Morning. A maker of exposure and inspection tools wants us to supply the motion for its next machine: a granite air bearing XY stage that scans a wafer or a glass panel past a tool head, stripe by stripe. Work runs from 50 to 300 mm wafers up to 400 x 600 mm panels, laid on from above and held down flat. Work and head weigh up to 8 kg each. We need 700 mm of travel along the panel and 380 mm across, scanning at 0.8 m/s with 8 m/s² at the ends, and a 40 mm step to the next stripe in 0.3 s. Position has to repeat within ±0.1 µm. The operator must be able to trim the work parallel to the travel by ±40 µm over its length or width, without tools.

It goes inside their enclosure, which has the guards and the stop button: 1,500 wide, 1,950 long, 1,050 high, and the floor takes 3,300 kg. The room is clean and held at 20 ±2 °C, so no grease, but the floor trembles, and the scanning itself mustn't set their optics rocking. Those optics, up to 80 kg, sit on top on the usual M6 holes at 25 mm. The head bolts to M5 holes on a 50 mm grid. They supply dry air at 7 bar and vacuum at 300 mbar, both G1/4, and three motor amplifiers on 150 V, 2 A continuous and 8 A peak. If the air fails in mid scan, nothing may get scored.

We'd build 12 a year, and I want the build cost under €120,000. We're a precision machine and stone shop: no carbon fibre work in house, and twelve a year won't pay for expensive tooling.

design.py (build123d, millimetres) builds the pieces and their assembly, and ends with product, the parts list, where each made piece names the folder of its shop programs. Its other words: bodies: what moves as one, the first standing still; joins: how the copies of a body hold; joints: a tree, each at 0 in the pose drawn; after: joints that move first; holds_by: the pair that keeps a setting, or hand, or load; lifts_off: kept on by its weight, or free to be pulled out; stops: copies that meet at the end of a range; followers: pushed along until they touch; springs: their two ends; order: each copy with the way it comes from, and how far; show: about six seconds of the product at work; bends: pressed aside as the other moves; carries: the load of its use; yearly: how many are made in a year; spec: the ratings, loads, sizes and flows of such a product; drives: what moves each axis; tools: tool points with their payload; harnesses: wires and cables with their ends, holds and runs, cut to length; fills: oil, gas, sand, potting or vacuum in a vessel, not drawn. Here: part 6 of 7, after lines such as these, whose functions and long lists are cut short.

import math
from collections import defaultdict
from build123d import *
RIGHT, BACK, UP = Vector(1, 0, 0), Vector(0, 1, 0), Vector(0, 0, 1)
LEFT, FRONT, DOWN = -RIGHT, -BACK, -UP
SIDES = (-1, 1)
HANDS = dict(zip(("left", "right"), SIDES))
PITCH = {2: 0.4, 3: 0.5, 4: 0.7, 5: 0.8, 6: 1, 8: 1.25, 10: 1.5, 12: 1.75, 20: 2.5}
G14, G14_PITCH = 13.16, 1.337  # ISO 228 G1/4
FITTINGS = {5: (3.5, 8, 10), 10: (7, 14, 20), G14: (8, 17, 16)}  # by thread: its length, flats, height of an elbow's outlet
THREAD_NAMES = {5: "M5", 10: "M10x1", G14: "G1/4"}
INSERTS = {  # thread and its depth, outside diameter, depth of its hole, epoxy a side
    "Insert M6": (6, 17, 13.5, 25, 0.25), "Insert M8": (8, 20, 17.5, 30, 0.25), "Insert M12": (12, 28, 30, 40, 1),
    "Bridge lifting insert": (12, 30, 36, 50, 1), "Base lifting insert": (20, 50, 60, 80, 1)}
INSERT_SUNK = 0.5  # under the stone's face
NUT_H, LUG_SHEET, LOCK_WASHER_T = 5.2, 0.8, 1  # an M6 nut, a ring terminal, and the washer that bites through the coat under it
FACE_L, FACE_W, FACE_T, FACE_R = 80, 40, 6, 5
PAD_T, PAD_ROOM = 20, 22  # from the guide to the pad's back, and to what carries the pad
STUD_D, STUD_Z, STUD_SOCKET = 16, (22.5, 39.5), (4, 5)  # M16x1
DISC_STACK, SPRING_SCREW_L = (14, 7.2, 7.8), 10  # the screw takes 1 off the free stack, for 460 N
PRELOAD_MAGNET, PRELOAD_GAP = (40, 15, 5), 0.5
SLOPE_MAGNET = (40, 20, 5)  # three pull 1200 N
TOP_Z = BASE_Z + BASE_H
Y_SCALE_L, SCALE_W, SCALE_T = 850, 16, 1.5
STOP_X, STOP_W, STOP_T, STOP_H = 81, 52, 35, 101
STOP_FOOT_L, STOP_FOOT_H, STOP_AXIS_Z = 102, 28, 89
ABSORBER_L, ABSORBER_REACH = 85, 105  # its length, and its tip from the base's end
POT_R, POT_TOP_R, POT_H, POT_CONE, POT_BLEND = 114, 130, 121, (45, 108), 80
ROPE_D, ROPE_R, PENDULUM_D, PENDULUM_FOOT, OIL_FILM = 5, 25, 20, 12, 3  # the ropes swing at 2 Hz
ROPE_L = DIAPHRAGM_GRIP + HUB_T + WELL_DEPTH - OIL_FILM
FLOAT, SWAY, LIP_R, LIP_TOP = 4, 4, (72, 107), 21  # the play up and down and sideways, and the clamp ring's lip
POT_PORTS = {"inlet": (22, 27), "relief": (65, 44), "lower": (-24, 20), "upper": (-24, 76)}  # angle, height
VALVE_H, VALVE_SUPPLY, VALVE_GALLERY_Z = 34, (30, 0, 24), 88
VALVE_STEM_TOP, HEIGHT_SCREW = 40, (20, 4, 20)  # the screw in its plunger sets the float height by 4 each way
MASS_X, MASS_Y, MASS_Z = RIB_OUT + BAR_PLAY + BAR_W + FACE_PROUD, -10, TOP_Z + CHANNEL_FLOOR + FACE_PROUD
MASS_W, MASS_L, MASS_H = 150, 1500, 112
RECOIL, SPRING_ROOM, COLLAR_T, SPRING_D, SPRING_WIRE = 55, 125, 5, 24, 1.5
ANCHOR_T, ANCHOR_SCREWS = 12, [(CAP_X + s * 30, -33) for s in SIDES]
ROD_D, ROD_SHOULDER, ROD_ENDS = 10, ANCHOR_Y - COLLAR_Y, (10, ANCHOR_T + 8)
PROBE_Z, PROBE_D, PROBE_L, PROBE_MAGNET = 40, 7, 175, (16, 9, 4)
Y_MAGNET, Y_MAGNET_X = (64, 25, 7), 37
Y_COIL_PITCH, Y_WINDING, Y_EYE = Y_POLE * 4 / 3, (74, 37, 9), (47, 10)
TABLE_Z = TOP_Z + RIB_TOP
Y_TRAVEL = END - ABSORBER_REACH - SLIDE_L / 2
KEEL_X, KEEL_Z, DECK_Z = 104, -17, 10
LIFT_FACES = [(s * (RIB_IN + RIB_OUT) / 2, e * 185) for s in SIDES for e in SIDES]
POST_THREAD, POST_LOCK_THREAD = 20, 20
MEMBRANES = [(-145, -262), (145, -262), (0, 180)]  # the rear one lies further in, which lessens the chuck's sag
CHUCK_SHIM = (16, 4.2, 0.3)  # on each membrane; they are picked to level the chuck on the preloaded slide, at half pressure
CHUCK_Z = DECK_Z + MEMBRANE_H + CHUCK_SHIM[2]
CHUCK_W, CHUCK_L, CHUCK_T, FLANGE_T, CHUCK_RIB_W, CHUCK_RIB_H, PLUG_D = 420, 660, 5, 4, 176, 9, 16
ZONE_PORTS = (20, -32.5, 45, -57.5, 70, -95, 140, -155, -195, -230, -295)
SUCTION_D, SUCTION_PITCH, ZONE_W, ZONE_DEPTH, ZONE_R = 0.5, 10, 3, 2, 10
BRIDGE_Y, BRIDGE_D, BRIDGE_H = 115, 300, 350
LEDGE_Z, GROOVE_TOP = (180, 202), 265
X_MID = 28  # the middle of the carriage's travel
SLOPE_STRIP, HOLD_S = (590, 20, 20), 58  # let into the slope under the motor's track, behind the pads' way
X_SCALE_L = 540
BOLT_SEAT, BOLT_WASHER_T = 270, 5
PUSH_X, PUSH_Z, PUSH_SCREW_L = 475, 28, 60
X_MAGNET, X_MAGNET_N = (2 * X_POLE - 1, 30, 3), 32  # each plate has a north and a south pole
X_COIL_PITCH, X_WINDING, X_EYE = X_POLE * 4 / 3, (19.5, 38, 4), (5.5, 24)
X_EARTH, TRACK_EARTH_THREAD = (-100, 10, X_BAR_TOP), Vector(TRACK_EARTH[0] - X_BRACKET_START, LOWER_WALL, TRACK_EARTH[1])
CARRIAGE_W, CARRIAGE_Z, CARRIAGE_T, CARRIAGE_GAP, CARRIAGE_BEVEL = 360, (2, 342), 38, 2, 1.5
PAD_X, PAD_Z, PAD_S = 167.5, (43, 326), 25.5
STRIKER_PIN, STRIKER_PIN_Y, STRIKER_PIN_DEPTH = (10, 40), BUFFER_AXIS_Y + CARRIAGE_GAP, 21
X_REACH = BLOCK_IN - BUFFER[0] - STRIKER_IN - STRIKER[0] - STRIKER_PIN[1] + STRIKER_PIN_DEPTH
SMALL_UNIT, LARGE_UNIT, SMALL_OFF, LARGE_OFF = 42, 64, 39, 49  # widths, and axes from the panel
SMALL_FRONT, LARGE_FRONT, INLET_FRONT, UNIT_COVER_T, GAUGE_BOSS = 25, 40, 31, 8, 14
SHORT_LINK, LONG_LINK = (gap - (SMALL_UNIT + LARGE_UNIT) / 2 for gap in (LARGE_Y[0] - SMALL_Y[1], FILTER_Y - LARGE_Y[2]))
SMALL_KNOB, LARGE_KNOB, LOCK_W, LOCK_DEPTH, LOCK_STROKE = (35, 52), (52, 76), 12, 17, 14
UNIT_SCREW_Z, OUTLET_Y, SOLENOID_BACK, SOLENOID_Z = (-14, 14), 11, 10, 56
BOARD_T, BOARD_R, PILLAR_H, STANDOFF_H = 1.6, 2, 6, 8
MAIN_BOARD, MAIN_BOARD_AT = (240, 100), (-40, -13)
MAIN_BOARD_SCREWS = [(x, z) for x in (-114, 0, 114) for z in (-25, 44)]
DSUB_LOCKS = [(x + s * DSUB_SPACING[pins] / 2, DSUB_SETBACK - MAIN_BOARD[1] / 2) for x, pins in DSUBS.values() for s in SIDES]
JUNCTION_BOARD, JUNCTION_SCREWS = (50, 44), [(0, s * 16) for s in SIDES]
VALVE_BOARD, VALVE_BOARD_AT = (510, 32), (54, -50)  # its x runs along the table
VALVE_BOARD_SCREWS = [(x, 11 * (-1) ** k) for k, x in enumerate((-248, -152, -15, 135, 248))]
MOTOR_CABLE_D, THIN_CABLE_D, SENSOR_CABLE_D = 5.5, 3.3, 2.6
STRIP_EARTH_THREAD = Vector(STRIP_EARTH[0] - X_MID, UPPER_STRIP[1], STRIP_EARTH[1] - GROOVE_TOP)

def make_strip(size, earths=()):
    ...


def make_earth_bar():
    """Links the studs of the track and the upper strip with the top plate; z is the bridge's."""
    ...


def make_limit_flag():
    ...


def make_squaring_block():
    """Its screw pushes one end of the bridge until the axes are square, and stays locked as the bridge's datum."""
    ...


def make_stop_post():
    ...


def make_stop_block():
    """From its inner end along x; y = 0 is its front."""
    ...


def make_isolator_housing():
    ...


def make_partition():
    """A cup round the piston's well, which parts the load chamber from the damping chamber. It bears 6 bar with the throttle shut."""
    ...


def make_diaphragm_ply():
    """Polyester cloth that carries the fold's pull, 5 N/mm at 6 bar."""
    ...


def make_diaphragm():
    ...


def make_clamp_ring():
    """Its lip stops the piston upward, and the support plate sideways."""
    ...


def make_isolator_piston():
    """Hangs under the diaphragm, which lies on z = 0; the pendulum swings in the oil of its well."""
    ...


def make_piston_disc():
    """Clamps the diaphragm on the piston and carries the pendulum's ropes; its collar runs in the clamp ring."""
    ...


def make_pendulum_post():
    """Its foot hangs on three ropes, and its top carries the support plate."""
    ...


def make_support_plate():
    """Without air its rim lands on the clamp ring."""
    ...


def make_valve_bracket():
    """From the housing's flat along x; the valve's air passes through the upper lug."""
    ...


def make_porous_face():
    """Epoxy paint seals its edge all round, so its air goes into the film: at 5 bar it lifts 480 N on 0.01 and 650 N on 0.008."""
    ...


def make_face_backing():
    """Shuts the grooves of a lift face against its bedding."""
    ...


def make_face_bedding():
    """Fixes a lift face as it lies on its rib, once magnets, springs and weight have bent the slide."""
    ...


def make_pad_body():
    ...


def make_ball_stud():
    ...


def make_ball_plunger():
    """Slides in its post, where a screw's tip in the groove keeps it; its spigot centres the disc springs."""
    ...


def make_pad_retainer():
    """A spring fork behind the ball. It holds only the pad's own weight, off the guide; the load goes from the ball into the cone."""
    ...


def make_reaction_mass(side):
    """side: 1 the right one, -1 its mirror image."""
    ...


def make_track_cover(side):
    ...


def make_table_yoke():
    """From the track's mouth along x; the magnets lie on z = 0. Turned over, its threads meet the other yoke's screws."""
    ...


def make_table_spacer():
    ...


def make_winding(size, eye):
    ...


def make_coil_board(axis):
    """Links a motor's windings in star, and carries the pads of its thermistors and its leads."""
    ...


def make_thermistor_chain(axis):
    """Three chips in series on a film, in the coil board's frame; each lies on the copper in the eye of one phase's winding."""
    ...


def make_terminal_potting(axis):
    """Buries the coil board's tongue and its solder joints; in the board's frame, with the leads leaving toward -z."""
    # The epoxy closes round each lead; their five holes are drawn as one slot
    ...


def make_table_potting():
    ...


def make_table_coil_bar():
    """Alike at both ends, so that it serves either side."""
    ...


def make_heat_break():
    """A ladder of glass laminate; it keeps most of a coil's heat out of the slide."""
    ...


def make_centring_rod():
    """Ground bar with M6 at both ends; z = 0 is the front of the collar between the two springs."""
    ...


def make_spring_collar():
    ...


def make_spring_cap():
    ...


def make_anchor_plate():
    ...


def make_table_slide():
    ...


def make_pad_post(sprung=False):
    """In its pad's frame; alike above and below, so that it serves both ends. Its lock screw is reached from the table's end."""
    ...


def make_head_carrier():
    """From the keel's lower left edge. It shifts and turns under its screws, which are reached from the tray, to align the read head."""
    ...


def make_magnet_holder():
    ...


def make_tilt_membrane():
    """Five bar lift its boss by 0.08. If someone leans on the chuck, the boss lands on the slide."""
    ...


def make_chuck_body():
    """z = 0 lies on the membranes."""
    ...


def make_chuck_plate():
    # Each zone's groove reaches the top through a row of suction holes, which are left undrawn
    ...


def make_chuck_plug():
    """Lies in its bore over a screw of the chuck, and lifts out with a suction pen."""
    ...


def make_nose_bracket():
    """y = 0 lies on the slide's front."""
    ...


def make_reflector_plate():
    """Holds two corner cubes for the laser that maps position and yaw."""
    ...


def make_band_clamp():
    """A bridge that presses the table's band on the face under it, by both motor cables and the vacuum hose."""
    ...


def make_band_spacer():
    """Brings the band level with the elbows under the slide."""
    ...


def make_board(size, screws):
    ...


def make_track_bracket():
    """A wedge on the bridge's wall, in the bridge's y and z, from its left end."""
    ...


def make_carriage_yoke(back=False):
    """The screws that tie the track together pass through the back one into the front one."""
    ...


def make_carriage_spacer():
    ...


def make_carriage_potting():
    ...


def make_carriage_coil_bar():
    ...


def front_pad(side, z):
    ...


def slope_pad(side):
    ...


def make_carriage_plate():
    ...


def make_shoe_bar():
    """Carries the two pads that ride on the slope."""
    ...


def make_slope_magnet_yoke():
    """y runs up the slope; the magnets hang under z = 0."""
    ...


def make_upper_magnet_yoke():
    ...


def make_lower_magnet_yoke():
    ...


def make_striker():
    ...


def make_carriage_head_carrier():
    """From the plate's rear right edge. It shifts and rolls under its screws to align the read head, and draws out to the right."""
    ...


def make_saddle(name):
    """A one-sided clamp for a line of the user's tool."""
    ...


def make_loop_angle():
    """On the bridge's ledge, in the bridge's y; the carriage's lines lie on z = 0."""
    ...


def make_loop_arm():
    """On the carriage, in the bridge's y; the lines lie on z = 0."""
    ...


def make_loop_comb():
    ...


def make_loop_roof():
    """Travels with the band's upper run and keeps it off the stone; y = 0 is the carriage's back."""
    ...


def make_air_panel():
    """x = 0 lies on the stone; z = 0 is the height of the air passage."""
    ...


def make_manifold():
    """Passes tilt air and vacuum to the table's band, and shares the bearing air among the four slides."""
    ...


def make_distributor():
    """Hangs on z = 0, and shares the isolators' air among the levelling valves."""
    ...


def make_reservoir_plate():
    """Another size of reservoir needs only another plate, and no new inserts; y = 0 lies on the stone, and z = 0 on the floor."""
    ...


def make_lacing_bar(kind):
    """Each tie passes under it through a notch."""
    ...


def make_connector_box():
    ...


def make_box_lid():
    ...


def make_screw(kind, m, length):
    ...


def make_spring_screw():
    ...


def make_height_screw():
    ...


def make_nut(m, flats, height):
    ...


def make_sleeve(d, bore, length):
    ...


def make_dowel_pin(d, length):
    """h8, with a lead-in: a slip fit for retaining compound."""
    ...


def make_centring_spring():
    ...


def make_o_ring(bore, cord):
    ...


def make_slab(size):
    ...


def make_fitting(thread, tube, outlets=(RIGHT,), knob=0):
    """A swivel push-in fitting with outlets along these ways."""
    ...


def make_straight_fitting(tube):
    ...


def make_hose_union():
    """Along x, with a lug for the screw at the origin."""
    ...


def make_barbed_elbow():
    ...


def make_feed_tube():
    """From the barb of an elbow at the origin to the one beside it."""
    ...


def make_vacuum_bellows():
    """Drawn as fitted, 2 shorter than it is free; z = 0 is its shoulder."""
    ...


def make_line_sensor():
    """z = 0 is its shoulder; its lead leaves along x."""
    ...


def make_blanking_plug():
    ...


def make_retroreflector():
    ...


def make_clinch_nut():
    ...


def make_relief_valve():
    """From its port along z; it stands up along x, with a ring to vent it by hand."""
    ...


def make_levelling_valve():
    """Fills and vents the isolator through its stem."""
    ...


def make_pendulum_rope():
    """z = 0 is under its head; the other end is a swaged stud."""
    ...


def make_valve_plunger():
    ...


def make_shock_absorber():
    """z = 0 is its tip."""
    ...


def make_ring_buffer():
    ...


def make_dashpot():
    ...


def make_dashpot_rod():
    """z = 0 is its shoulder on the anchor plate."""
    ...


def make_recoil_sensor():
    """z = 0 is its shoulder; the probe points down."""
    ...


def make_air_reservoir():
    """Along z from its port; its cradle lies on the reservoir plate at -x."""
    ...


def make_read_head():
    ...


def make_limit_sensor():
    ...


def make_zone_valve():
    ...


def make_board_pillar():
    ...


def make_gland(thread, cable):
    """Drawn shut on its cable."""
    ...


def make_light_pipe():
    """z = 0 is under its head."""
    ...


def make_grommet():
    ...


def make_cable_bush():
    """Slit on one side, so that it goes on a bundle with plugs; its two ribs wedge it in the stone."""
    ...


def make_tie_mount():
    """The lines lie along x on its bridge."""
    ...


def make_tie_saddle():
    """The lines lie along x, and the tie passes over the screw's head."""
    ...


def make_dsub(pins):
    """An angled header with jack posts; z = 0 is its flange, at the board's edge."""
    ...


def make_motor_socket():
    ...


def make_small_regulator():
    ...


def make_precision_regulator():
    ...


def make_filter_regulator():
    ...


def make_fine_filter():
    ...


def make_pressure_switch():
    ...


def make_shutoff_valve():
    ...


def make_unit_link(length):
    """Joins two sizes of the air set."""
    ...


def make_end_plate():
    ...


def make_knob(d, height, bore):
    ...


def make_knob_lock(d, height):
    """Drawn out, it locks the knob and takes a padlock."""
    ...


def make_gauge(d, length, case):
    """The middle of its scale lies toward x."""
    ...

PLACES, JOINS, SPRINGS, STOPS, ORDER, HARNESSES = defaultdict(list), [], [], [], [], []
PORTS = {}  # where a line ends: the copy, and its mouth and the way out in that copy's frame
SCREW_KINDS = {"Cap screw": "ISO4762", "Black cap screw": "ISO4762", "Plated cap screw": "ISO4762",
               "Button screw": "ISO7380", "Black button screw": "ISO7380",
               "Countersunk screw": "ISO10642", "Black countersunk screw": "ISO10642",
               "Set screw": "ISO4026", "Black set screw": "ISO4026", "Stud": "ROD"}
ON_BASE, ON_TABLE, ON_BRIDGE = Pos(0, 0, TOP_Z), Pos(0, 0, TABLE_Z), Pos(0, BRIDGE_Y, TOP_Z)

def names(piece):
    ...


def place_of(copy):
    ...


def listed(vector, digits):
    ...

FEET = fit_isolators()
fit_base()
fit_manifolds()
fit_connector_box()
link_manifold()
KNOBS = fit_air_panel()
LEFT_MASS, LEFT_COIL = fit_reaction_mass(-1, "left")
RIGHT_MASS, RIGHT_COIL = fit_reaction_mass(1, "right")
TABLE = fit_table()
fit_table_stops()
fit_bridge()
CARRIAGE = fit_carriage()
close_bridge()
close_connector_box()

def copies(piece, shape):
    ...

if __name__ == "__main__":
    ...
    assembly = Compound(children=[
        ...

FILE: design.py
        *copies("Slope preload strip", make_strip(SLOPE_STRIP)),  # Slope preload strip
        *copies("Earth bar", make_earth_bar()),  # Earth bar
        *copies("Limit flag", make_limit_flag()),  # Limit flag
        *copies("Stop post", make_stop_post()),  # Stop post
        *copies("Stop block", make_stop_block()),  # Stop block
        *copies("Squaring block", make_squaring_block()),  # Squaring block
        *copies("Isolator housing", make_isolator_housing()),  # Isolator housing
        *copies("Isolator partition", make_partition()),  # Isolator partition
        *copies("Diaphragm", make_diaphragm()),  # Diaphragm
        *copies("Diaphragm ply", make_diaphragm_ply()),  # Diaphragm ply
        *copies("Clamp ring", make_clamp_ring()),  # Clamp ring
        *copies("Isolator piston", make_isolator_piston()),  # Isolator piston
        *copies("Piston disc", make_piston_disc()),  # Piston disc
        *copies("Pendulum post", make_pendulum_post()),  # Pendulum post
        *copies("Support plate", make_support_plate()),  # Support plate
        *copies("Valve bracket", make_valve_bracket()),  # Valve bracket
        *copies("Porous face", make_porous_face()),  # Porous face
        *copies("Face backing", make_face_backing()),  # Face backing
        *copies("Face bedding", make_face_bedding()),  # Face bedding
        *copies("Pad body", make_pad_body()),  # Pad body
        *copies("Ball stud", make_ball_stud()),  # Ball stud
        *copies("Ball plunger", make_ball_plunger()),  # Ball plunger
        *copies("Pad retainer", make_pad_retainer()),  # Pad retainer
        *copies("Reaction mass left", make_reaction_mass(-1)),  # Reaction mass left
        *copies("Track cover left", make_track_cover(-1)),  # Track cover left
        *copies("Reaction mass right", make_reaction_mass(1)),  # Reaction mass right
        *copies("Track cover right", make_track_cover(1)),  # Track cover right
        *copies("Table track yoke", make_table_yoke()),  # Table track yoke
        *copies("Table track spacer", make_table_spacer()),  # Table track spacer
        *copies("Table winding", make_winding(Y_WINDING, Y_EYE)),  # Table winding
        *copies("Table coil potting", make_table_potting()),  # Table coil potting
        *copies("Table terminal potting", make_terminal_potting("Table")),  # Table terminal potting
        *copies("Table coil bar", make_table_coil_bar()),  # Table coil bar
        *copies("Heat break", make_heat_break()),  # Heat break
        *copies("Centring rod", make_centring_rod()),  # Centring rod
        *copies("Spring collar", make_spring_collar()),  # Spring collar
        *copies("Centring spring", make_centring_spring()),  # Centring spring
        *copies("Spring cap", make_spring_cap()),  # Spring cap
        *copies("Anchor plate", make_anchor_plate()),  # Anchor plate
        *copies("Table slide", make_table_slide()),  # Table slide
        *copies("Pad post", make_pad_post()),  # Pad post
        *copies("Sprung pad post", make_pad_post(True)),  # Sprung pad post
        *copies("Head carrier", make_head_carrier()),  # Head carrier
        *copies("Magnet holder", make_magnet_holder()),  # Magnet holder
        *copies("Tilt membrane", make_tilt_membrane()),  # Tilt membrane
        *copies("Chuck body", make_chuck_body()),  # Chuck body
        *copies("Chuck plate", make_chuck_plate()),  # Chuck plate
        *copies("Chuck plug", make_chuck_plug()),  # Chuck plug
        *copies("Nose bracket", make_nose_bracket()),  # Nose bracket
        *copies("Reflector plate", make_reflector_plate()),  # Reflector plate
        *copies("Band clamp", make_band_clamp()),  # Band clamp
        *copies("Band spacer", make_band_spacer()),  # Band spacer
        *copies("Table coil board", make_coil_board("Table")),  # Table coil board
        *copies("Junction board", make_board(JUNCTION_BOARD, JUNCTION_SCREWS)),  # Junction board
        *copies("Valve board", make_board(VALVE_BOARD, VALVE_BOARD_SCREWS)),  # Valve board
        *copies("Track bracket", make_track_bracket()),  # Track bracket
        *copies("Carriage track yoke", make_carriage_yoke()),  # Carriage track yoke
        *copies("Carriage track back yoke", make_carriage_yoke(True)),  # Carriage track back yoke
        *copies("Carriage track spacer", make_carriage_spacer()),  # Carriage track spacer
        *copies("Carriage winding", make_winding(X_WINDING, X_EYE)),  # Carriage winding
        *copies("Carriage coil board", make_coil_board("Carriage")),  # Carriage coil board
        *copies("Carriage coil potting", make_carriage_potting()),  # Carriage coil potting
        *copies("Carriage terminal potting", make_terminal_potting("Carriage")),  # Carriage terminal potting
        *copies("Carriage coil bar", make_carriage_coil_bar()),  # Carriage coil bar
        *copies("Carriage plate", make_carriage_plate()),  # Carriage plate
        *copies("Shoe bar", make_shoe_bar()),  # Shoe bar
        *copies("Upper magnet yoke", make_upper_magnet_yoke()),  # Upper magnet yoke
        *copies("Lower magnet yoke", make_lower_magnet_yoke()),  # Lower magnet yoke
        *copies("Slope magnet yoke", make_slope_magnet_yoke()),  # Slope magnet yoke
        *copies("Striker", make_striker()),  # Striker
        *copies("Carriage head carrier", make_carriage_head_carrier()),  # Carriage head carrier
        *copies("Cable saddle", make_saddle("Cable saddle")),  # Cable saddle
        *copies("Hose saddle", make_saddle("Hose saddle")),  # Hose saddle
        *copies("Loop angle", make_loop_angle()),  # Loop angle
        *copies("Loop arm", make_loop_arm()),  # Loop arm
        *copies("Loop comb", make_loop_comb()),  # Loop comb
        *copies("Loop roof", make_loop_roof()),  # Loop roof
        *copies("Air panel", make_air_panel()),  # Air panel
        *copies("Manifold", make_manifold()),  # Manifold
        *copies("Distributor", make_distributor()),  # Distributor
        *copies("Reservoir plate", make_reservoir_plate()),  # Reservoir plate
        *copies("Short lacing bar", make_lacing_bar("Short lacing bar")),  # Short lacing bar
        *copies("Long lacing bar", make_lacing_bar("Long lacing bar")),  # Long lacing bar
        *copies("Connector box", make_connector_box()),  # Connector box
        *copies("Box lid", make_box_lid()),  # Box lid
        *copies("Interface board", make_board(MAIN_BOARD, MAIN_BOARD_SCREWS + DSUB_LOCKS)),  # Interface board
        *copies("Table motor magnet", make_slab(Y_MAGNET)),  # Table motor magnet
        *copies("Carriage motor magnet", make_slab(X_MAGNET)),  # Carriage motor magnet
        *copies("Preload magnet", make_slab(PRELOAD_MAGNET)),  # Preload magnet
        *copies("Slope magnet", make_slab(SLOPE_MAGNET)),  # Slope magnet
        *copies("Table thermistor chain", make_thermistor_chain("Table")),  # Table thermistor chain
        *copies("Carriage thermistor chain", make_thermistor_chain("Carriage")),  # Carriage thermistor chain
        *copies("Table scale", make_slab((Y_SCALE_L, SCALE_W, SCALE_T))),  # Table scale
        *copies("Carriage scale", make_slab((X_SCALE_L, SCALE_W, SCALE_T))),  # Carriage scale
        *copies("Read head", make_read_head()),  # Read head
        *copies("Limit sensor", make_limit_sensor()),  # Limit sensor
        *copies("Strip sensor", make_limit_sensor()),  # Strip sensor
        *copies("Recoil sensor", make_recoil_sensor()),  # Recoil sensor
        *copies("Sensor magnet", make_sleeve(*PROBE_MAGNET)),  # Sensor magnet
        *copies("Zone valve", make_zone_valve()),  # Zone valve
        *copies("Retroreflector", make_retroreflector()),  # Retroreflector
        *copies("Shock absorber", make_shock_absorber()),  # Shock absorber
        *copies("Ring buffer", make_ring_buffer()),  # Ring buffer
        *copies("Buffer nut", make_nut(5, 8, 20)),  # Buffer nut
        *copies("Stop sleeve", make_sleeve(19, 10.2, SPRING_ROOM - RECOIL)),  # Stop sleeve
        *copies("Dashpot", make_dashpot()),  # Dashpot
        *copies("Dashpot rod", make_dashpot_rod()),  # Dashpot rod
        *copies("Pendulum rope", make_pendulum_rope()),  # Pendulum rope
        *copies("Levelling valve", make_levelling_valve()),  # Levelling valve
        *copies("Valve plunger", make_valve_plunger()),  # Valve plunger
        *copies("Relief valve", make_relief_valve()),  # Relief valve
        *copies("Damping throttle", make_fitting(10, 6, knob=6)),  # Damping throttle
        *copies("Gauge port elbow", make_fitting(10, 6)),  # Gauge port elbow

        *copies("Bypass tube", make_sleeve(6, 4, POT_PORTS["upper"][1] - POT_PORTS["lower"][1] - 18)),  # Bypass tube
        *copies("Barbed elbow", make_barbed_elbow()),  # Barbed elbow
        *copies("Feed tube", make_feed_tube()),  # Feed tube
        *copies("Vacuum bellows", make_vacuum_bellows()),  # Vacuum bellows
        *copies("Chuck shim", make_sleeve(*CHUCK_SHIM)),  # Chuck shim
        *copies("Bearing switch", make_line_sensor()),  # Bearing switch
        *copies("Vacuum sensor", make_line_sensor()),  # Vacuum sensor
        *copies("Disc spring stack", make_sleeve(*DISC_STACK)),  # Disc spring stack
        *copies("Spring screw", make_spring_screw()),  # Spring screw
        *copies("Push screw", make_screw("ISO4026", 12, PUSH_SCREW_L)),  # Push screw
        *copies("Height screw", make_height_screw()),  # Height screw
        *copies("Nut M5", make_nut(5, 8, 4.7)),  # Nut M5
        *copies("Elbow M10x1 for tube 6", make_fitting(10, 6)),  # Elbow M10x1 for tube 6
        *copies("Elbow G1/4 for tube 4", make_fitting(G14, 4)),  # Elbow G1/4 for tube 4
        *copies("Elbow G1/4 for tube 6", make_fitting(G14, 6)),  # Elbow G1/4 for tube 6
        *copies("Elbow M5 for tube 4", make_fitting(5, 4)),  # Elbow M5 for tube 4
        *copies("Elbow M5 for tube 6", make_fitting(5, 6)),  # Elbow M5 for tube 6
        *copies("Test port elbow", make_fitting(5, 4)),  # Test port elbow
        *copies("Pad test port", make_straight_fitting(4)),  # Pad test port
        *copies("Tool air tee", make_fitting(5, 4, [RIGHT, LEFT])),  # Tool air tee
        *copies("Blanking plug", make_blanking_plug()),  # Blanking plug
        *copies("Fitting M5 for tube 4", make_straight_fitting(4)),  # Fitting M5 for tube 4
        *copies("Fitting M5 for tube 6", make_straight_fitting(6)),  # Fitting M5 for tube 6
        *copies("Non-return fitting", make_straight_fitting(6)),  # Non-return fitting
        *copies("Hose union", make_hose_union()),  # Hose union
        *copies("Air reservoir", make_air_reservoir()),  # Air reservoir
        *copies("Small regulator", make_small_regulator()),  # Small regulator
        *copies("Small knob", make_knob(*SMALL_KNOB, 20)),  # Small knob
        *copies("Small knob lock", make_knob_lock(*SMALL_KNOB)),  # Small knob lock
        *copies("Precision regulator", make_precision_regulator()),  # Precision regulator
        *copies("Large knob", make_knob(*LARGE_KNOB, 30)),  # Large knob
        *copies("Large knob lock", make_knob_lock(*LARGE_KNOB)),  # Large knob lock
        *copies("Filter regulator", make_filter_regulator()),  # Filter regulator
        *copies("Filter regulator knob", make_knob(*SMALL_KNOB, 20)),  # Filter regulator knob
        *copies("Filter regulator knob lock", make_knob_lock(*SMALL_KNOB)),  # Filter regulator knob lock
        *copies("Fine filter", make_fine_filter()),  # Fine filter
        *copies("Pressure switch", make_pressure_switch()),  # Pressure switch
        *copies("Shut-off valve", make_shutoff_valve()),  # Shut-off valve
        *copies("Air set end plate", make_end_plate()),  # Air set end plate
        *copies("Short air set link", make_unit_link(SHORT_LINK)),  # Short air set link
        *copies("Long air set link", make_unit_link(LONG_LINK)),  # Long air set link
        *copies("Gauge", make_gauge(40, 36, 30)),  # Gauge
        *copies("Small gauge", make_gauge(23, 10, 8)),  # Small gauge
        *copies("Tool bush", make_sleeve(8.02, 5, 8)),  # Tool bush
        *copies("Striker pin", make_dowel_pin(*STRIKER_PIN)),  # Striker pin
        *copies("Board pillar", make_board_pillar()),  # Board pillar
        *copies("D-sub 15", make_dsub(15)),  # D-sub 15
        *copies("D-sub 25", make_dsub(25)),  # D-sub 25
        *copies("Motor socket", make_motor_socket()),  # Motor socket
        *copies("Cable gland M12", make_gland(12, THIN_CABLE_D)),  # Cable gland M12
        *copies("Cable gland M16", make_gland(16, MOTOR_CABLE_D)),  # Cable gland M16
        *copies("Grommet", make_grommet()),  # Grommet
        *copies("Cable bush", make_cable_bush()),  # Cable bush
        *copies("Light pipe", make_light_pipe()),  # Light pipe
        *copies("Small tie mount", make_tie_mount()),  # Small tie mount
        *copies("Tie saddle", make_tie_saddle()),  # Tie saddle
        *copies("Lock nut M12x1.5", make_nut(12, 15, 3)),  # Lock nut M12x1.5
        *copies("Lock nut M16x1.5", make_nut(16, 19, 3)),  # Lock nut M16x1.5
        *copies("Lock nut M12x1", make_nut(12, 14, 4)),  # Lock nut M12x1
        *copies("Standoff M3x8", make_sleeve(4.2, 3, STANDOFF_H)),  # Standoff M3x8
        *copies("Clinch nut M4", make_clinch_nut()),  # Clinch nut M4
        *copies("Nut M6", make_nut(6, 10, NUT_H)),  # Nut M6
        *copies("Lock washer M4", make_sleeve(8, 4.3, LOCK_WASHER_T)),  # Lock washer M4
        *copies("Washer M12", make_sleeve(35, 13, BOLT_WASHER_T)),  # Washer M12
        *copies("O-ring 4x1.5", make_o_ring(4, 1.5)),  # O-ring 4x1.5
        *copies("O-ring 8x1.5", make_o_ring(8, 1.5)),  # O-ring 8x1.5
        *copies("O-ring 36x1.5", make_o_ring(36, 1.5)),  # O-ring 36x1.5
        *copies("Black button screw M4x30", make_screw("ISO7380", 4, 30)),  # Black button screw M4x30
        *copies("Black cap screw M3x10", make_screw("ISO4762", 3, 10)),  # Black cap screw M3x10
        *copies("Black cap screw M4x12", make_screw("ISO4762", 4, 12)),  # Black cap screw M4x12
        *copies("Black cap screw M6x20", make_screw("ISO4762", 6, 20)),  # Black cap screw M6x20
        *copies("Black cap screw M6x40", make_screw("ISO4762", 6, 40)),  # Black cap screw M6x40
        *copies("Black cap screw M6x55", make_screw("ISO4762", 6, 55)),  # Black cap screw M6x55
        *copies("Black cap screw M8x35", make_screw("ISO4762", 8, 35)),  # Black cap screw M8x35
        *copies("Black countersunk screw M3x20", make_screw("ISO10642", 3, 20)),  # Black countersunk screw M3x20
        *copies("Black set screw M6x6", make_screw("ISO4026", 6, 6)),  # Black set screw M6x6
        *copies("Button screw M4x8", make_screw("ISO7380", 4, 8)),  # Button screw M4x8
        *copies("Button screw M6x8", make_screw("ISO7380", 6, 8)),  # Button screw M6x8
        *copies("Button screw M6x12", make_screw("ISO7380", 6, 12)),  # Button screw M6x12
        *copies("Cap screw M2x12", make_screw("ISO4762", 2, 12)),  # Cap screw M2x12
        *copies("Cap screw M3x6", make_screw("ISO4762", 3, 6)),  # Cap screw M3x6
        *copies("Cap screw M3x8", make_screw("ISO4762", 3, 8)),  # Cap screw M3x8
        *copies("Cap screw M3x10", make_screw("ISO4762", 3, 10)),  # Cap screw M3x10
        *copies("Cap screw M3x16", make_screw("ISO4762", 3, 16)),  # Cap screw M3x16
        *copies("Cap screw M4x12", make_screw("ISO4762", 4, 12)),  # Cap screw M4x12
        *copies("Cap screw M4x14", make_screw("ISO4762", 4, 14)),  # Cap screw M4x14
        *copies("Cap screw M4x20", make_screw("ISO4762", 4, 20)),  # Cap screw M4x20
        *copies("Cap screw M5x12", make_screw("ISO4762", 5, 12)),  # Cap screw M5x12
        *copies("Cap screw M5x25", make_screw("ISO4762", 5, 25)),  # Cap screw M5x25
        *copies("Cap screw M5x40", make_screw("ISO4762", 5, 40)),  # Cap screw M5x40
        *copies("Cap screw M6x16", make_screw("ISO4762", 6, 16)),  # Cap screw M6x16
        *copies("Cap screw M6x20", make_screw("ISO4762", 6, 20)),  # Cap screw M6x20
        *copies("Cap screw M6x30", make_screw("ISO4762", 6, 30)),  # Cap screw M6x30
        *copies("Cap screw M6x40", make_screw("ISO4762", 6, 40)),  # Cap screw M6x40
        *copies("Cap screw M6x55", make_screw("ISO4762", 6, 55)),  # Cap screw M6x55
        *copies("Cap screw M6x70", make_screw("ISO4762", 6, 70)),  # Cap screw M6x70
        *copies("Cap screw M8x12", make_screw("ISO4762", 8, 12)),  # Cap screw M8x12
        *copies("Cap screw M8x30", make_screw("ISO4762", 8, 30)),  # Cap screw M8x30
        *copies("Cap screw M10x20", make_screw("ISO4762", 10, 20)),  # Cap screw M10x20
        *copies("Cap screw M12x16", make_screw("ISO4762", 12, 16)),  # Cap screw M12x16
        *copies("Cap screw M12x300", make_screw("ISO4762", 12, 300)),  # Cap screw M12x300
        *copies("Countersunk screw M4x10", make_screw("ISO10642", 4, 10)),  # Countersunk screw M4x10
        *copies("Countersunk screw M4x12", make_screw("ISO10642", 4, 12)),  # Countersunk screw M4x12
        *copies("Countersunk screw M5x16", make_screw("ISO10642", 5, 16)),  # Countersunk screw M5x16
        *copies("Countersunk screw M5x20", make_screw("ISO10642", 5, 20)),  # Countersunk screw M5x20
        *copies("Countersunk screw M6x25", make_screw("ISO10642", 6, 25)),  # Countersunk screw M6x25
        *copies("Plated cap screw M3x40", make_screw("ISO4762", 3, 40)),  # Plated cap screw M3x40
        *copies("Set screw M4x4", make_screw("ISO4026", 4, 4)),  # Set screw M4x4
        *copies("Set screw M4x10", make_screw("ISO4026", 4, 10)),  # Set screw M4x10
        *copies("Set screw M5x5", make_screw("ISO4026", 5, 5)),  # Set screw M5x5
        *copies("Set screw M6x6", make_screw("ISO4026", 6, 6)),  # Set screw M6x6
        *copies("Set screw M8x6", make_screw("ISO4026", 8, 6)),  # Set screw M8x6
        *copies("Set screw M10x25", make_screw("ISO4026", 10, 25)),  # Set screw M10x25
        *copies("Stud M6x50", make_screw("ROD", 6, 50)),  # Stud M6x50
        *copies("Stud M6x250", make_screw("ROD", 6, 250)),  # Stud M6x250
        *copies("Stud M6x305", make_screw("ROD", 6, 305)),  # Stud M6x305
    ])


# ======== The product

ALUMINIUM, STEEL, STAINLESS = "aluminium 6061-T6", "mild steel S235", "stainless steel 303"
GRANITE, BLACK, GREY, HARD = "#3b4043 granite", "#262626 anodised aluminium", "#46494b anodised aluminium", "#383838 anodised aluminium"
BARE, BRIGHT, NICKEL, BLACKENED = "aluminium", "stainless steel", "#d4d6d8 nickel", "#2c2c2c blackened steel"
BLUE, UNIT_BLACK = "#0f74b4 plastic", "#222222 plastic"


def made(name, material, finish, **more):
    return name, {"folder": name.lower().replace(" ", "_"), "material": material, "finish": finish, **more}


def bought(name, what, **more):
    return name, {"bought": what, **more}


def standard_screw(name):
    kind, _, size = name.rpartition(" ")
    return bought(name, f"{SCREW_KINDS[kind]} {size}", finish={"Black": BLACKENED, "Plated": NICKEL}.get(kind.split()[0], BRIGHT))


def thread(male, d, pitch, start, end):
    return {"male": male, "d": d, "pitch": pitch, "from": list(start), "to": list(end)}


def stem(d):
    return [thread(True, d, {5: 0.8, 10: 1, G14: G14_PITCH}[d], Vector(), DOWN * FITTINGS[d][0])]


def insert_thread(kind):
    m, depth, *_ = INSERTS[kind]
    return [thread(False, m, PITCH[m], DOWN * INSERT_SUNK, DOWN * depth)]


def stud_thread(place, length):
    return thread(False, STUD_D, 1, *((place * Pos(0, 0, PAD_ROOM + z)).position for z in (0, length)))


def end_thread(way):
    return thread(False, G14, G14_PITCH, way * SMALL_UNIT / 2, way * (SMALL_UNIT / 2 - 10))


def unit_threads(off, front=None):
    ports = [thread(False, 5, 0.8, (off, OUTLET_Y, 0), (off - 5, OUTLET_Y, 0)),
             thread(False, 10, 1, (-front - GAUGE_BOSS, 0, 0), (8 - front - GAUGE_BOSS, 0, 0))] if front else []
    return [*(thread(False, 4, 0.7, (off, 0, z), (off - 10, 0, z)) for z in UNIT_SCREW_Z), *ports]


CHUCK_TOP = TABLE_Z + CHUCK_Z + FLANGE_T + CHUCK_T
TOOL_POINT = [0, BRIDGE_Y - CARRIAGE_GAP - CARRIAGE_T, TOP_Z + 100]
PAYLOAD = 10
RECOIL_RATIO = -0.085  # the table's mass over that of both reaction masses
PLUNGERS = list(enumerate(zip(names("Valve plunger"), PLACES["Valve plunger"]), 1))

# The chuck tips on its three membranes by 0.008 degrees each way, but counts as part of the table
SLIDERS = {"table": TABLE + LEFT_COIL + RIGHT_COIL, "carriage": CARRIAGE, "left mass": LEFT_MASS, "right mass": RIGHT_MASS,
           **{f"knob {k}": [knob] for k, (_, knob, _, _) in enumerate(KNOBS, 1)},
           **{f"lock {k}": [lock] for k, (_, _, lock, _) in enumerate(KNOBS, 1)},
           **{f"plunger {k}": [plunger, f"Height screw-{k}", f"Nut M5-{k}"] for k, (plunger, _) in PLUNGERS}}
OFF_FRAME = {copy for body in (FEET, *SLIDERS.values()) for copy in body}
FRAME = [copy for piece in PLACES for copy in names(piece) if copy not in OFF_FRAME]


def inside(port):
    copy, at, out = PORTS[port]
    return (place_of(copy) * Pos(Vector(at) - out * 3)).position


def flow(port, to, bar=5, bore=1.5):
    return {"of": "air", "bar": bar, "in": listed(inside(port), 1), "out": listed(to, 1), "bore": bore}


def behind_face(copy):
    return (place_of(copy) * Pos(0, 0, FACE_T + 0.5)).position


# The drilled passages between the hoses
FLOWS = [*(flow("air inlet", inside(f"{line} regulator"), 7) for line in ("isolators", "bearing", "left tilt")),
         *(flow("bearing in", inside(port)) for port in ("bearing out", "right air out")),
         flow("isolators in", inside("branch 3")),
         flow("isolator 3", (place_of("Levelling valve-3") * Pos(0, 0, VALVE_H - 24)).position),
         flow("left mass air", behind_face("Porous face-1"), bore=0.8),
         flow("table bearing", (ON_TABLE * Pos(*LIFT_FACES[0], FACE_T - 0.5)).position, bore=0.8),
         flow("carriage air", behind_face(names("Pad body")[-1]), bore=0.8),
         flow("table left tilt", (*MEMBRANES[0], TABLE_Z + DECK_Z + 0.5), bore=0.8),
         flow("table vacuum", (0, ZONE_PORTS[-1], CHUCK_TOP - CHUCK_T + ZONE_DEPTH / 2), 0.7)]


def scan(y):
    # Springs and dashpots bring the reaction masses back between moves
    return {"y axis": y, **{f"{hand} recoil": round(RECOIL_RATIO * y, 1) for hand in HANDS}}


product = {
    "name": "Granite air bearing XY stage",
    "yearly": 12,
    "pieces": dict([
        made("Base", "granite", GRANITE),
        made("Bridge", "granite", GRANITE),
        made("Insert M6", STAINLESS, BRIGHT, threads=insert_thread("Insert M6")),
        made("Insert M8", STAINLESS, BRIGHT, threads=insert_thread("Insert M8")),
        made("Insert M12", STAINLESS, BRIGHT, threads=insert_thread("Insert M12")),
        made("Bridge lifting insert", STAINLESS, BRIGHT, threads=insert_thread("Bridge lifting insert")),
        made("Base lifting insert", STAINLESS, BRIGHT, threads=insert_thread("Base lifting insert")),
        made("Top plate", ALUMINIUM, BLACK),
        made("Preload bar", STEEL, NICKEL),  # it cures against foils on the reaction mass, which set that one's side films
        made("Upper preload strip", STEEL, NICKEL, threads=[thread(False, 6, 1, STRIP_EARTH_THREAD, STRIP_EARTH_THREAD + FRONT * 12)]),
        made("Lower preload strip", STEEL, NICKEL),
        made("Slope preload strip", STEEL, BLACKENED),
        made("Earth bar", "copper", "#c9ccce tin"),
        made("Limit flag", "steel DC01", NICKEL),
        made("Stop post", ALUMINIUM, BLACK, threads=[thread(False, 12, 1, (0, 0, STOP_AXIS_Z), (0, STOP_T, STOP_AXIS_Z))]),
        made("Stop block", ALUMINIUM, BLACK),
        made("Squaring block", ALUMINIUM, BLACK),
        made("Isolator housing", "aluminium A356", "#85878a paint"),
        made("Isolator partition", ALUMINIUM, BARE),
        made("Diaphragm", "rubber NBR", "black rubber"),
        made("Diaphragm ply", "PET", "white fabric", flexible=True, set=True),  # woven; the hot mould sets its fold
        made("Clamp ring", ALUMINIUM, BARE),
        made("Isolator piston", ALUMINIUM, BARE),
        made("Piston disc", ALUMINIUM, BARE),
        made("Pendulum post", STEEL, BLACKENED),
        made("Support plate", ALUMINIUM, BARE),
        made("Valve bracket", ALUMINIUM, "#85878a paint"),
        made("Porous face", "graphite", "graphite"),
        made("Face backing", "stainless steel 304", BRIGHT),
        made("Face bedding", "cast epoxy", "grey plastic"),
        made("Pad body", ALUMINIUM, GREY),
        made("Ball stud", STAINLESS, BRIGHT, threads=[thread(True, STUD_D, 1, UP * STUD_Z[0], UP * STUD_Z[1])]),
        made("Ball plunger", STAINLESS, BRIGHT),
        made("Pad retainer", "stainless spring steel 301", BRIGHT),
        made("Reaction mass left", STEEL, BLACKENED),
        made("Track cover left", STEEL, BLACKENED),
        made("Reaction mass right", STEEL, BLACKENED),
        made("Track cover right", STEEL, BLACKENED),
        made("Table track yoke", STEEL, BLACKENED),
        made("Table track spacer", STEEL, BLACKENED),
        made("Table winding", "copper winding", "copper"),
        made("Table coil potting", "cast epoxy", "black plastic"),
        made("Table terminal potting", "cast epoxy", "black plastic"),
        made("Table coil bar", ALUMINIUM, BLACK),
        made("Heat break", "G10 laminate", "black plastic"),
        made("Centring rod", STAINLESS, BRIGHT,
             threads=[thread(True, 6, 1, UP * (COLLAR_T - 2), UP * (COLLAR_T - ROD_ENDS[0])),
                      thread(True, 6, 1, UP * (ROD_SHOULDER + 2), UP * (ROD_SHOULDER + ROD_ENDS[1]))]),
        made("Spring collar", STAINLESS, BRIGHT),
        made("Centring spring", "spring steel", "steel"),
        made("Spring cap", ALUMINIUM, BLACK),
        made("Anchor plate", ALUMINIUM, BLACK),
        made("Table slide", ALUMINIUM, GREY),
        made("Pad post", ALUMINIUM, BLACK, threads=[stud_thread(Location(), POST_THREAD)]),
        made("Sprung pad post", ALUMINIUM, BLACK),
        made("Head carrier", ALUMINIUM, BLACK),
        made("Magnet holder", STEEL, BLACKENED),
        made("Tilt membrane", "stainless steel 17-4PH", BRIGHT),
        made("Chuck body", ALUMINIUM, BLACK),
        made("Chuck plate", ALUMINIUM, HARD),  # it gets its last lapping bonded to the body, on its three seats
        made("Chuck plug", ALUMINIUM, HARD),
        made("Nose bracket", ALUMINIUM, GREY),
        made("Reflector plate", ALUMINIUM, GREY),
        made("Band clamp", ALUMINIUM, BLACK),
        made("Band spacer", ALUMINIUM, BLACK),
        made("Table coil board", "FR4", "green plastic"),
        made("Junction board", "FR4", "green plastic"),
        made("Valve board", "FR4", "green plastic"),
        made("Track bracket", ALUMINIUM, BLACK, threads=[thread(False, 6, 1, TRACK_EARTH_THREAD, TRACK_EARTH_THREAD + FRONT * 14)]),
        made("Carriage track yoke", STEEL, "#504e4c blackened steel"),
        made("Carriage track back yoke", STEEL, BLACKENED),
        made("Carriage track spacer", STEEL, BLACKENED),
        made("Carriage winding", "copper winding", "copper"),
        made("Carriage coil board", "FR4", "green plastic"),
        made("Carriage coil potting", "cast epoxy", "black plastic"),
        made("Carriage terminal potting", "cast epoxy", "black plastic"),
        made("Carriage coil bar", ALUMINIUM, BLACK),
        made("Carriage plate", ALUMINIUM, BLACK, threads=[stud_thread(front_pad(s, z), 18) for s in SIDES for z in PAD_Z]),
        made("Shoe bar", ALUMINIUM, BLACK, threads=[stud_thread(slope_pad(s), 22) for s in SIDES]),
        made("Upper magnet yoke", STEEL, NICKEL),
        made("Lower magnet yoke", STEEL, NICKEL),
        made("Slope magnet yoke", STEEL, NICKEL),
        made("Striker", ALUMINIUM, BLACK),
        made("Carriage head carrier", ALUMINIUM, BLACK),
        made("Cable saddle", ALUMINIUM, BARE),
        made("Hose saddle", ALUMINIUM, BARE),
        made("Loop angle", ALUMINIUM, BLACK),
        made("Loop arm", ALUMINIUM, BLACK),
        made("Loop comb", "acetal (POM)", "black plastic"),
        made("Loop roof", "aluminium 5052-H32", BLACK),
        made("Air panel", ALUMINIUM, BLACK),
        made("Manifold", ALUMINIUM, BLACK),
        made("Distributor", ALUMINIUM, BLACK),
        made("Reservoir plate", ALUMINIUM, BLACK),
        made("Short lacing bar", ALUMINIUM, BLACK),
        made("Long lacing bar", ALUMINIUM, BLACK),
        made("Connector box", "aluminium 5052-H32", BLACK),
        made("Box lid", "aluminium 5052-H32", BLACK),
        made("Interface board", "FR4", "green plastic"),
        bought("Table motor magnet", "block magnet N42 64 x 25 x 7, epoxy coated", finish="black plastic", material="magnet NdFeB", grams=84),
        bought("Carriage motor magnet", "two-pole plate magnet N42 30 x 29 x 3, epoxy coated", finish="black plastic",
               material="magnet NdFeB", grams=20),
        bought("Preload magnet", "block magnet N42 40 x 15 x 5", finish=NICKEL, material="magnet NdFeB", grams=22),
        bought("Slope magnet", "block magnet N48 40 x 20 x 5", finish=NICKEL, material="magnet NdFeB", grams=30),
        *(bought(f"{axis} thermistor chain", f"triple PTC winding sensor DIN 44082, 90 C, on polyimide film, pitch {pitch:g}",
                 finish="orange plastic", grams=0.3) for axis, pitch in (("Table", Y_COIL_PITCH), ("Carriage", X_COIL_PITCH))),
        bought("Table scale", "glass encoder scale 20 um, 850 long", finish="chrome", material="glass", grams=51),
        bought("Carriage scale", "glass encoder scale 20 um, 540 long", finish="chrome", material="glass", grams=32),
        bought("Read head", "optical read head 1 Vpp, 5 V 0.5 W", finish=BLACK, grams=12),
        bought("Limit sensor", "flat inductive sensor PNP NC, range 3 mm, 24 V 0.3 W", finish="black plastic", grams=6),
        bought("Strip sensor", "flat inductive sensor PNP NO, range 3 mm, 24 V 0.3 W", finish="black plastic", grams=6),
        bought("Recoil sensor", "magnetostrictive rod sensor M12x1, stroke 130, 0 to 10 V, 24 V 1 W", finish=BRIGHT, grams=95,
               threads=[thread(True, 12, 1, Vector(), DOWN * ANCHOR_T)]),
        bought("Sensor magnet", "ring magnet 16 x 9 x 4", finish=NICKEL, material="magnet NdFeB", grams=4),
        bought("Zone valve", "latching 3/2 vacuum solenoid valve 10 mm with gasket, vacuum switch on its outlet and five leads, 24 V 0.5 W",
               finish="grey plastic", grams=16),
        bought("Retroreflector", "corner cube retroreflector 12.7", finish="chrome", material="glass", grams=3),
        bought("Shock absorber", "hydraulic shock absorber M12x1, stroke 12, 20 J", finish=BRIGHT, grams=50,
               threads=[thread(True, 12, 1, DOWN * ABSORBER_L, DOWN * 22)]),
        bought("Ring buffer", "elastomer ring buffer 40 x 27 x 19, hard grade, with low-head M5 stud, stroke 16, 18 J in an emergency stop",
               finish="black rubber", material="TPU", grams=15,
               threads=[thread(True, 5, 0.8, Vector(), LEFT * 14)]),
        bought("Buffer nut", "coupling nut M5x20", finish=BRIGHT, grams=6, threads=[thread(False, 5, 0.8, Vector(), UP * 20)]),
        bought("Stop sleeve", "polyurethane buffer sleeve 19 x 10 x 70, 95 Shore A", finish="black rubber", material="rubber PU", grams=17),
        bought("Dashpot", "double-acting oil damper 8/20, stroke 160, 0.35 N s/mm", finish=BRIGHT, grams=140),
        bought("Dashpot rod", "double-acting oil damper 8/20, stroke 160, 0.35 N s/mm", finish=BRIGHT, grams=75,
               threads=[thread(True, 6, 1, Vector(), UP * (ANCHOR_T + 10))]),
        bought("Pendulum rope", "stainless wire rope 5 mm 7x19 with swaged head and M8 stud, 100 long", finish=BRIGHT, grams=28,
               threads=[thread(True, 8, PITCH[8], DOWN * ROPE_L, DOWN * (ROPE_L - PENDULUM_FOOT))]),
        bought("Levelling valve", "3/3 levelling valve with plunger, tube 6", finish=BARE, grams=130,
               threads=[thread(True, 12, 1, Vector(), DOWN * 9)]),
        bought("Valve plunger", "3/3 levelling valve with plunger, tube 6", finish=BRIGHT, grams=9,
               threads=[thread(False, 5, PITCH[5], UP * VALVE_STEM_TOP, UP * (VALVE_STEM_TOP - 16))]),
        bought("Relief valve", "angled relief valve 6 bar M10x1 with ring", finish=NICKEL, grams=110, threads=stem(10)),
        bought("Damping throttle", "banjo throttle valve M10x1, tube 6", finish=NICKEL, grams=30, threads=stem(10)),
        bought("Gauge port elbow", "self-sealing push-in elbow M10x1, tube 6", finish=NICKEL, grams=26, threads=stem(10)),
        bought("Bypass tube", "polyurethane tube 6 x 4", finish="grey plastic", material="TPU", grams=1),
        bought("Barbed elbow", "swivel barbed elbow M3 for tube 2 x 1.2", finish=NICKEL, grams=1,
               threads=[thread(True, 3, PITCH[3], Vector(), DOWN * 3)]),
        bought("Feed tube", "soft polyurethane tube 2 x 1.2", finish=BLUE, material="TPU", grams=0.1),
        bought("Vacuum bellows", "silicone bellows suction cup 11, 2.5 folds, 0.4 N/mm, on an M5 nipple", finish="clear", material="silicone",
               grams=3, threads=stem(5)),
        bought("Chuck shim", "precision shim washer 16 x 4.2 x 0.3, from a set of 0.1 to 0.5 in steps of 0.02", finish=BRIGHT,
               material="stainless spring steel 301", grams=0.4),
        bought("Bearing switch", "miniature pressure switch M5, PNP NO, set to 4.5 bar, 24 V 0.3 W", finish=UNIT_BLACK, grams=8, threads=stem(5)),
        bought("Vacuum sensor", "miniature vacuum sensor M5, 0 to -1 bar, 1 to 5 V, 24 V 0.3 W", finish=UNIT_BLACK, grams=8, threads=stem(5)),
        bought("Disc spring stack", "eight disc springs DIN 2093 A 14 in series, 8.8 free, 460 N at 7.8", finish=BLACKENED,
               material="spring steel", grams=6),
        bought("Spring screw", "socket set screw M16x1, 10 long, flat point", finish=BRIGHT, grams=14,
               threads=[thread(True, STUD_D, 1, Vector(), DOWN * SPRING_SCREW_L)]),
        bought("Push screw", "socket set screw M12x1, 60 long, flat point", finish=BLACKENED, grams=48,
               threads=[thread(True, 12, 1, Vector(), DOWN * PUSH_SCREW_L)]),
        bought("Height screw", "knurled thumb screw DIN 653 M5x20", finish=BRIGHT, grams=12,
               threads=[thread(True, 5, PITCH[5], Vector(), DOWN * HEIGHT_SCREW[2])]),
        *(bought(f"Elbow {THREAD_NAMES[d]} for tube {tube}", f"push-in elbow {THREAD_NAMES[d]}, tube {tube}",
                 finish=NICKEL, grams=grams, threads=stem(d))
          for d, tube, grams in ((5, 4, 6), (5, 6, 9), (10, 6, 24), (G14, 4, 24), (G14, 6, 28))),
        bought("Test port elbow", "self-sealing push-in elbow M5, tube 4, metal", finish="#5c6066 nickel", grams=7, threads=stem(5)),
        bought("Pad test port", "self-sealing push-in fitting M5, tube 4", finish=BLUE, grams=4, threads=stem(5)),
        bought("Tool air tee", "self-sealing push-in tee M5, tube 4", finish=BLUE, grams=6, threads=stem(5)),
        bought("Blanking plug", "blanking plug for tube 4", finish="dark grey plastic", grams=1),
        *(bought(f"Fitting M5 for tube {tube}", f"push-in fitting M5, tube {tube}", finish=NICKEL, grams=tube, threads=stem(5)) for tube in (4, 6)),
        bought("Non-return fitting", "push-in non-return valve M5, tube 6, free toward the thread", finish=NICKEL, grams=8, threads=stem(5)),
        bought("Hose union", "push-in union with fixing lug, tube 4", finish=UNIT_BLACK, grams=6),
        bought("Air reservoir", "stainless air reservoir 5 l G1/4, 10 bar", finish=BRIGHT, grams=2300,
               threads=[thread(False, G14, G14_PITCH, Vector(), UP * 10)]),
        bought("Small regulator", "manifold pressure regulator size 40, 0.5 to 7 bar", finish=UNIT_BLACK, grams=190,
               threads=[*unit_threads(SMALL_OFF, SMALL_FRONT), end_thread(FRONT)]),
        bought("Small knob", "manifold pressure regulator size 40, 0.5 to 7 bar", finish=BLUE, grams=22),
        bought("Small knob lock", "manifold pressure regulator size 40, 0.5 to 7 bar", finish=BLUE, grams=5),
        bought("Precision regulator", "manifold precision regulator size 62, 0.05 to 5 bar", finish=UNIT_BLACK, grams=940,
               threads=unit_threads(LARGE_OFF, LARGE_FRONT)),
        bought("Large knob", "manifold precision regulator size 62, 0.05 to 5 bar", finish=BLUE, grams=55),
        bought("Large knob lock", "manifold precision regulator size 62, 0.05 to 5 bar", finish=BLUE, grams=5),
        bought("Filter regulator", "filter regulator size 40, 5 um, 0.5 to 7 bar", finish=UNIT_BLACK, grams=260, threads=unit_threads(SMALL_OFF)),
        bought("Filter regulator knob", "filter regulator size 40, 5 um, 0.5 to 7 bar", finish=BLUE, grams=22),
        bought("Filter regulator knob lock", "filter regulator size 40, 5 um, 0.5 to 7 bar", finish=BLUE, grams=5),
        bought("Fine filter", "coalescing filter size 40, 0.01 um", finish=UNIT_BLACK, grams=190, threads=unit_threads(SMALL_OFF)),
        bought("Pressure switch", "branch module size 40 with pressure switch 5.5 bar, 24 V", finish=UNIT_BLACK, grams=200,
               threads=unit_threads(SMALL_OFF, INLET_FRONT)),
        bought("Shut-off valve", "solenoid shut-off valve size 40 G1/4, 24 V 1.5 W", finish=UNIT_BLACK, grams=290,
               threads=[*unit_threads(SMALL_OFF), end_thread(BACK)]),
        bought("Air set end plate", "blanking end plate G1/4, size 40", finish=UNIT_BLACK, grams=25, threads=stem(G14)),
        bought("Short air set link", "sealed module connector 62 to 40", finish=UNIT_BLACK, grams=15),
        bought("Long air set link", "sealed module connector 40 to 62", finish=UNIT_BLACK, grams=25),
        bought("Gauge", "pressure gauge 40, 0 to 10 bar, M10x1", finish=BRIGHT, grams=70, threads=stem(10)),
        bought("Small gauge", "pressure gauge 23, 0 to 10 bar, M10x1", finish=BRIGHT, grams=20, threads=stem(10)),
        bought("Tool bush", "drill bush DIN 179 5 x 8", finish=BRIGHT, grams=2),
        bought("Striker pin", "hardened parallel pin 10 h8 x 40", finish=BRIGHT, grams=24),
        bought("Board pillar", "hexagon pillar M3x6, male and female", finish=NICKEL, grams=1,
               threads=[thread(True, 3, 0.5, Vector(), DOWN * 5), thread(False, 3, 0.5, UP * 6, UP * 0.8)]),
        *(bought(f"D-sub {pins}", f"angled D-sub header with jack posts, {pins} pins", finish=NICKEL, grams=grams)
          for pins, grams in ((15, 12), (25, 17))),
        bought("Motor socket", "M17 panel socket, 7 poles, 630 V 14 A", finish=NICKEL, grams=25,
               threads=[thread(True, 16, 1.5, Vector(), DOWN * 10)]),
        *(bought(f"Cable gland M{m}", f"GLAND M{m}") for m in (12, 16)),
        *(bought(f"Lock nut M{m}x1.5", f"gland lock nut M{m}x1.5", finish=NICKEL, grams=m / 8, threads=[thread(False, m, 1.5, Vector(), UP * 3)])
          for m in (12, 16)),
        bought("Grommet", "push-in rubber grommet 10 x 4 x 6", finish="black rubber", material="rubber EPDM", grams=1),
        bought("Cable bush", "slit ribbed rubber cable bush for hole 36, cable 9", finish="black rubber", material="rubber EPDM", grams=21),
        bought("Light pipe", "press-in panel light pipe 3 x 70", finish="clear", material="polycarbonate", grams=0.6),
        bought("Small tie mount", "bonded cable tie mount 12.5 x 12.5", finish="black plastic", material="PA6", grams=0.3),
        bought("Tie saddle", "screw-on cable tie saddle 22 x 16 for M6", finish="black plastic", material="PA6", grams=3),
        bought("Lock nut M12x1", "shock absorber lock nut M12x1", finish=BRIGHT, grams=2, threads=[thread(False, 12, 1, Vector(), UP * 4)]),
        bought("Standoff M3x8", "STANDOFF M3x8"),
        bought("Clinch nut M4", "CLINCH M4"),
        bought("Nut M5", "ISO4032 M5"),
        bought("Nut M6", "ISO4032 M6"),
        bought("Lock washer M4", "serrated lock washer DIN 6798 A 4.3", finish=BRIGHT, grams=0.2),
        bought("Washer M12", "hardened washer DIN 6340 M12", finish=BLACKENED, grams=32),
        bought("O-ring 4x1.5", "ORING 4x1.5"),
        bought("O-ring 8x1.5", "ORING 8x1.5"),
        bought("O-ring 36x1.5", "ORING 36x1.5"),
        *(standard_screw(name) for name in PLACES if name.rpartition(" ")[0] in SCREW_KINDS)]),
    "bodies": {"feet": FEET, "frame": FRAME, **SLIDERS},
    # The faces under a reaction mass cure while it stands on a surface plate, and then those of each side while vacuum holds them
    # on a granite straightedge that stands square on that plate; both tools are left out
    "joins": JOINS,
    "joints": [
        # The frame also sways 4 each way on the pendulums, and tilts; the pistons do not sway with it
        {"name": "float", "type": "slide", "on": "feet", "moves": "frame", "at": [0, 0, POT_H], "axis": [0, 0, 1],
         "range": [-FLOAT, FLOAT], "holds_by": "load"},
        {"name": "y axis", "type": "slide", "on": "frame", "moves": "table", "at": [0, 0, TABLE_Z], "axis": [0, 1, 0],
         "range": [-Y_TRAVEL, Y_TRAVEL]},
        {"name": "x axis", "type": "slide", "on": "frame", "moves": "carriage", "at": [0, BRIDGE_Y, TOP_Z + LEDGE_Z[0]], "axis": [1, 0, 0],
         "range": [X_MID - X_REACH, X_MID + X_REACH]},
        *({"name": f"{hand} recoil", "type": "slide", "on": "frame", "moves": f"{hand} mass", "axis": [0, 1, 0],
           "at": [side * (MASS_X + MASS_W / 2), MASS_Y, MASS_Z], "range": [-RECOIL, RECOIL], "lifts_off": True} for hand, side in HANDS.items()),
        # A knob ends after some turns, inside its regulator
        *({"name": f"pressure {k}", "type": "hinge", "on": "frame", "moves": f"knob {k}", "at": at, "axis": [0, 0, 1],
           "holds_by": [unit, knob], "after": {f"unlock {k}": LOCK_STROKE}} for k, (unit, knob, _, at) in enumerate(KNOBS, 1)),
        *({"name": f"unlock {k}", "type": "slide", "on": f"knob {k}", "moves": f"lock {k}", "at": at, "axis": [1, 0, 0],
           "range": [0, LOCK_STROKE], "holds_by": [knob, lock]} for k, (_, knob, lock, at) in enumerate(KNOBS, 1)),
        *({"name": f"level {k}", "type": "slide", "on": "feet", "moves": f"plunger {k}", "at": list(place.position), "axis": [0, 0, 1],
           "range": [-FLOAT - 1, FLOAT + 1]} for k, (_, place) in PLUNGERS)],
    # A range ends where the stop is touched; shock absorbers, buffers and sleeves then give, but are drawn rigid
    "stops": STOPS,
    "followers": [{"joint": f"level {k}", "between": [f"Height screw-{k}", "Base-1"], "toward": 1} for k, _ in PLUNGERS],
    "bends": [list(pair) for layer in ("Diaphragm", "Diaphragm ply") for piece in ("Isolator piston", "Piston disc")
              for pair in zip(names(layer), names(piece))],
    "springs": SPRINGS,
    "fills": [{"in": piston, "of": "silicone oil", "litres": 0.1} for piston in names("Isolator piston")],
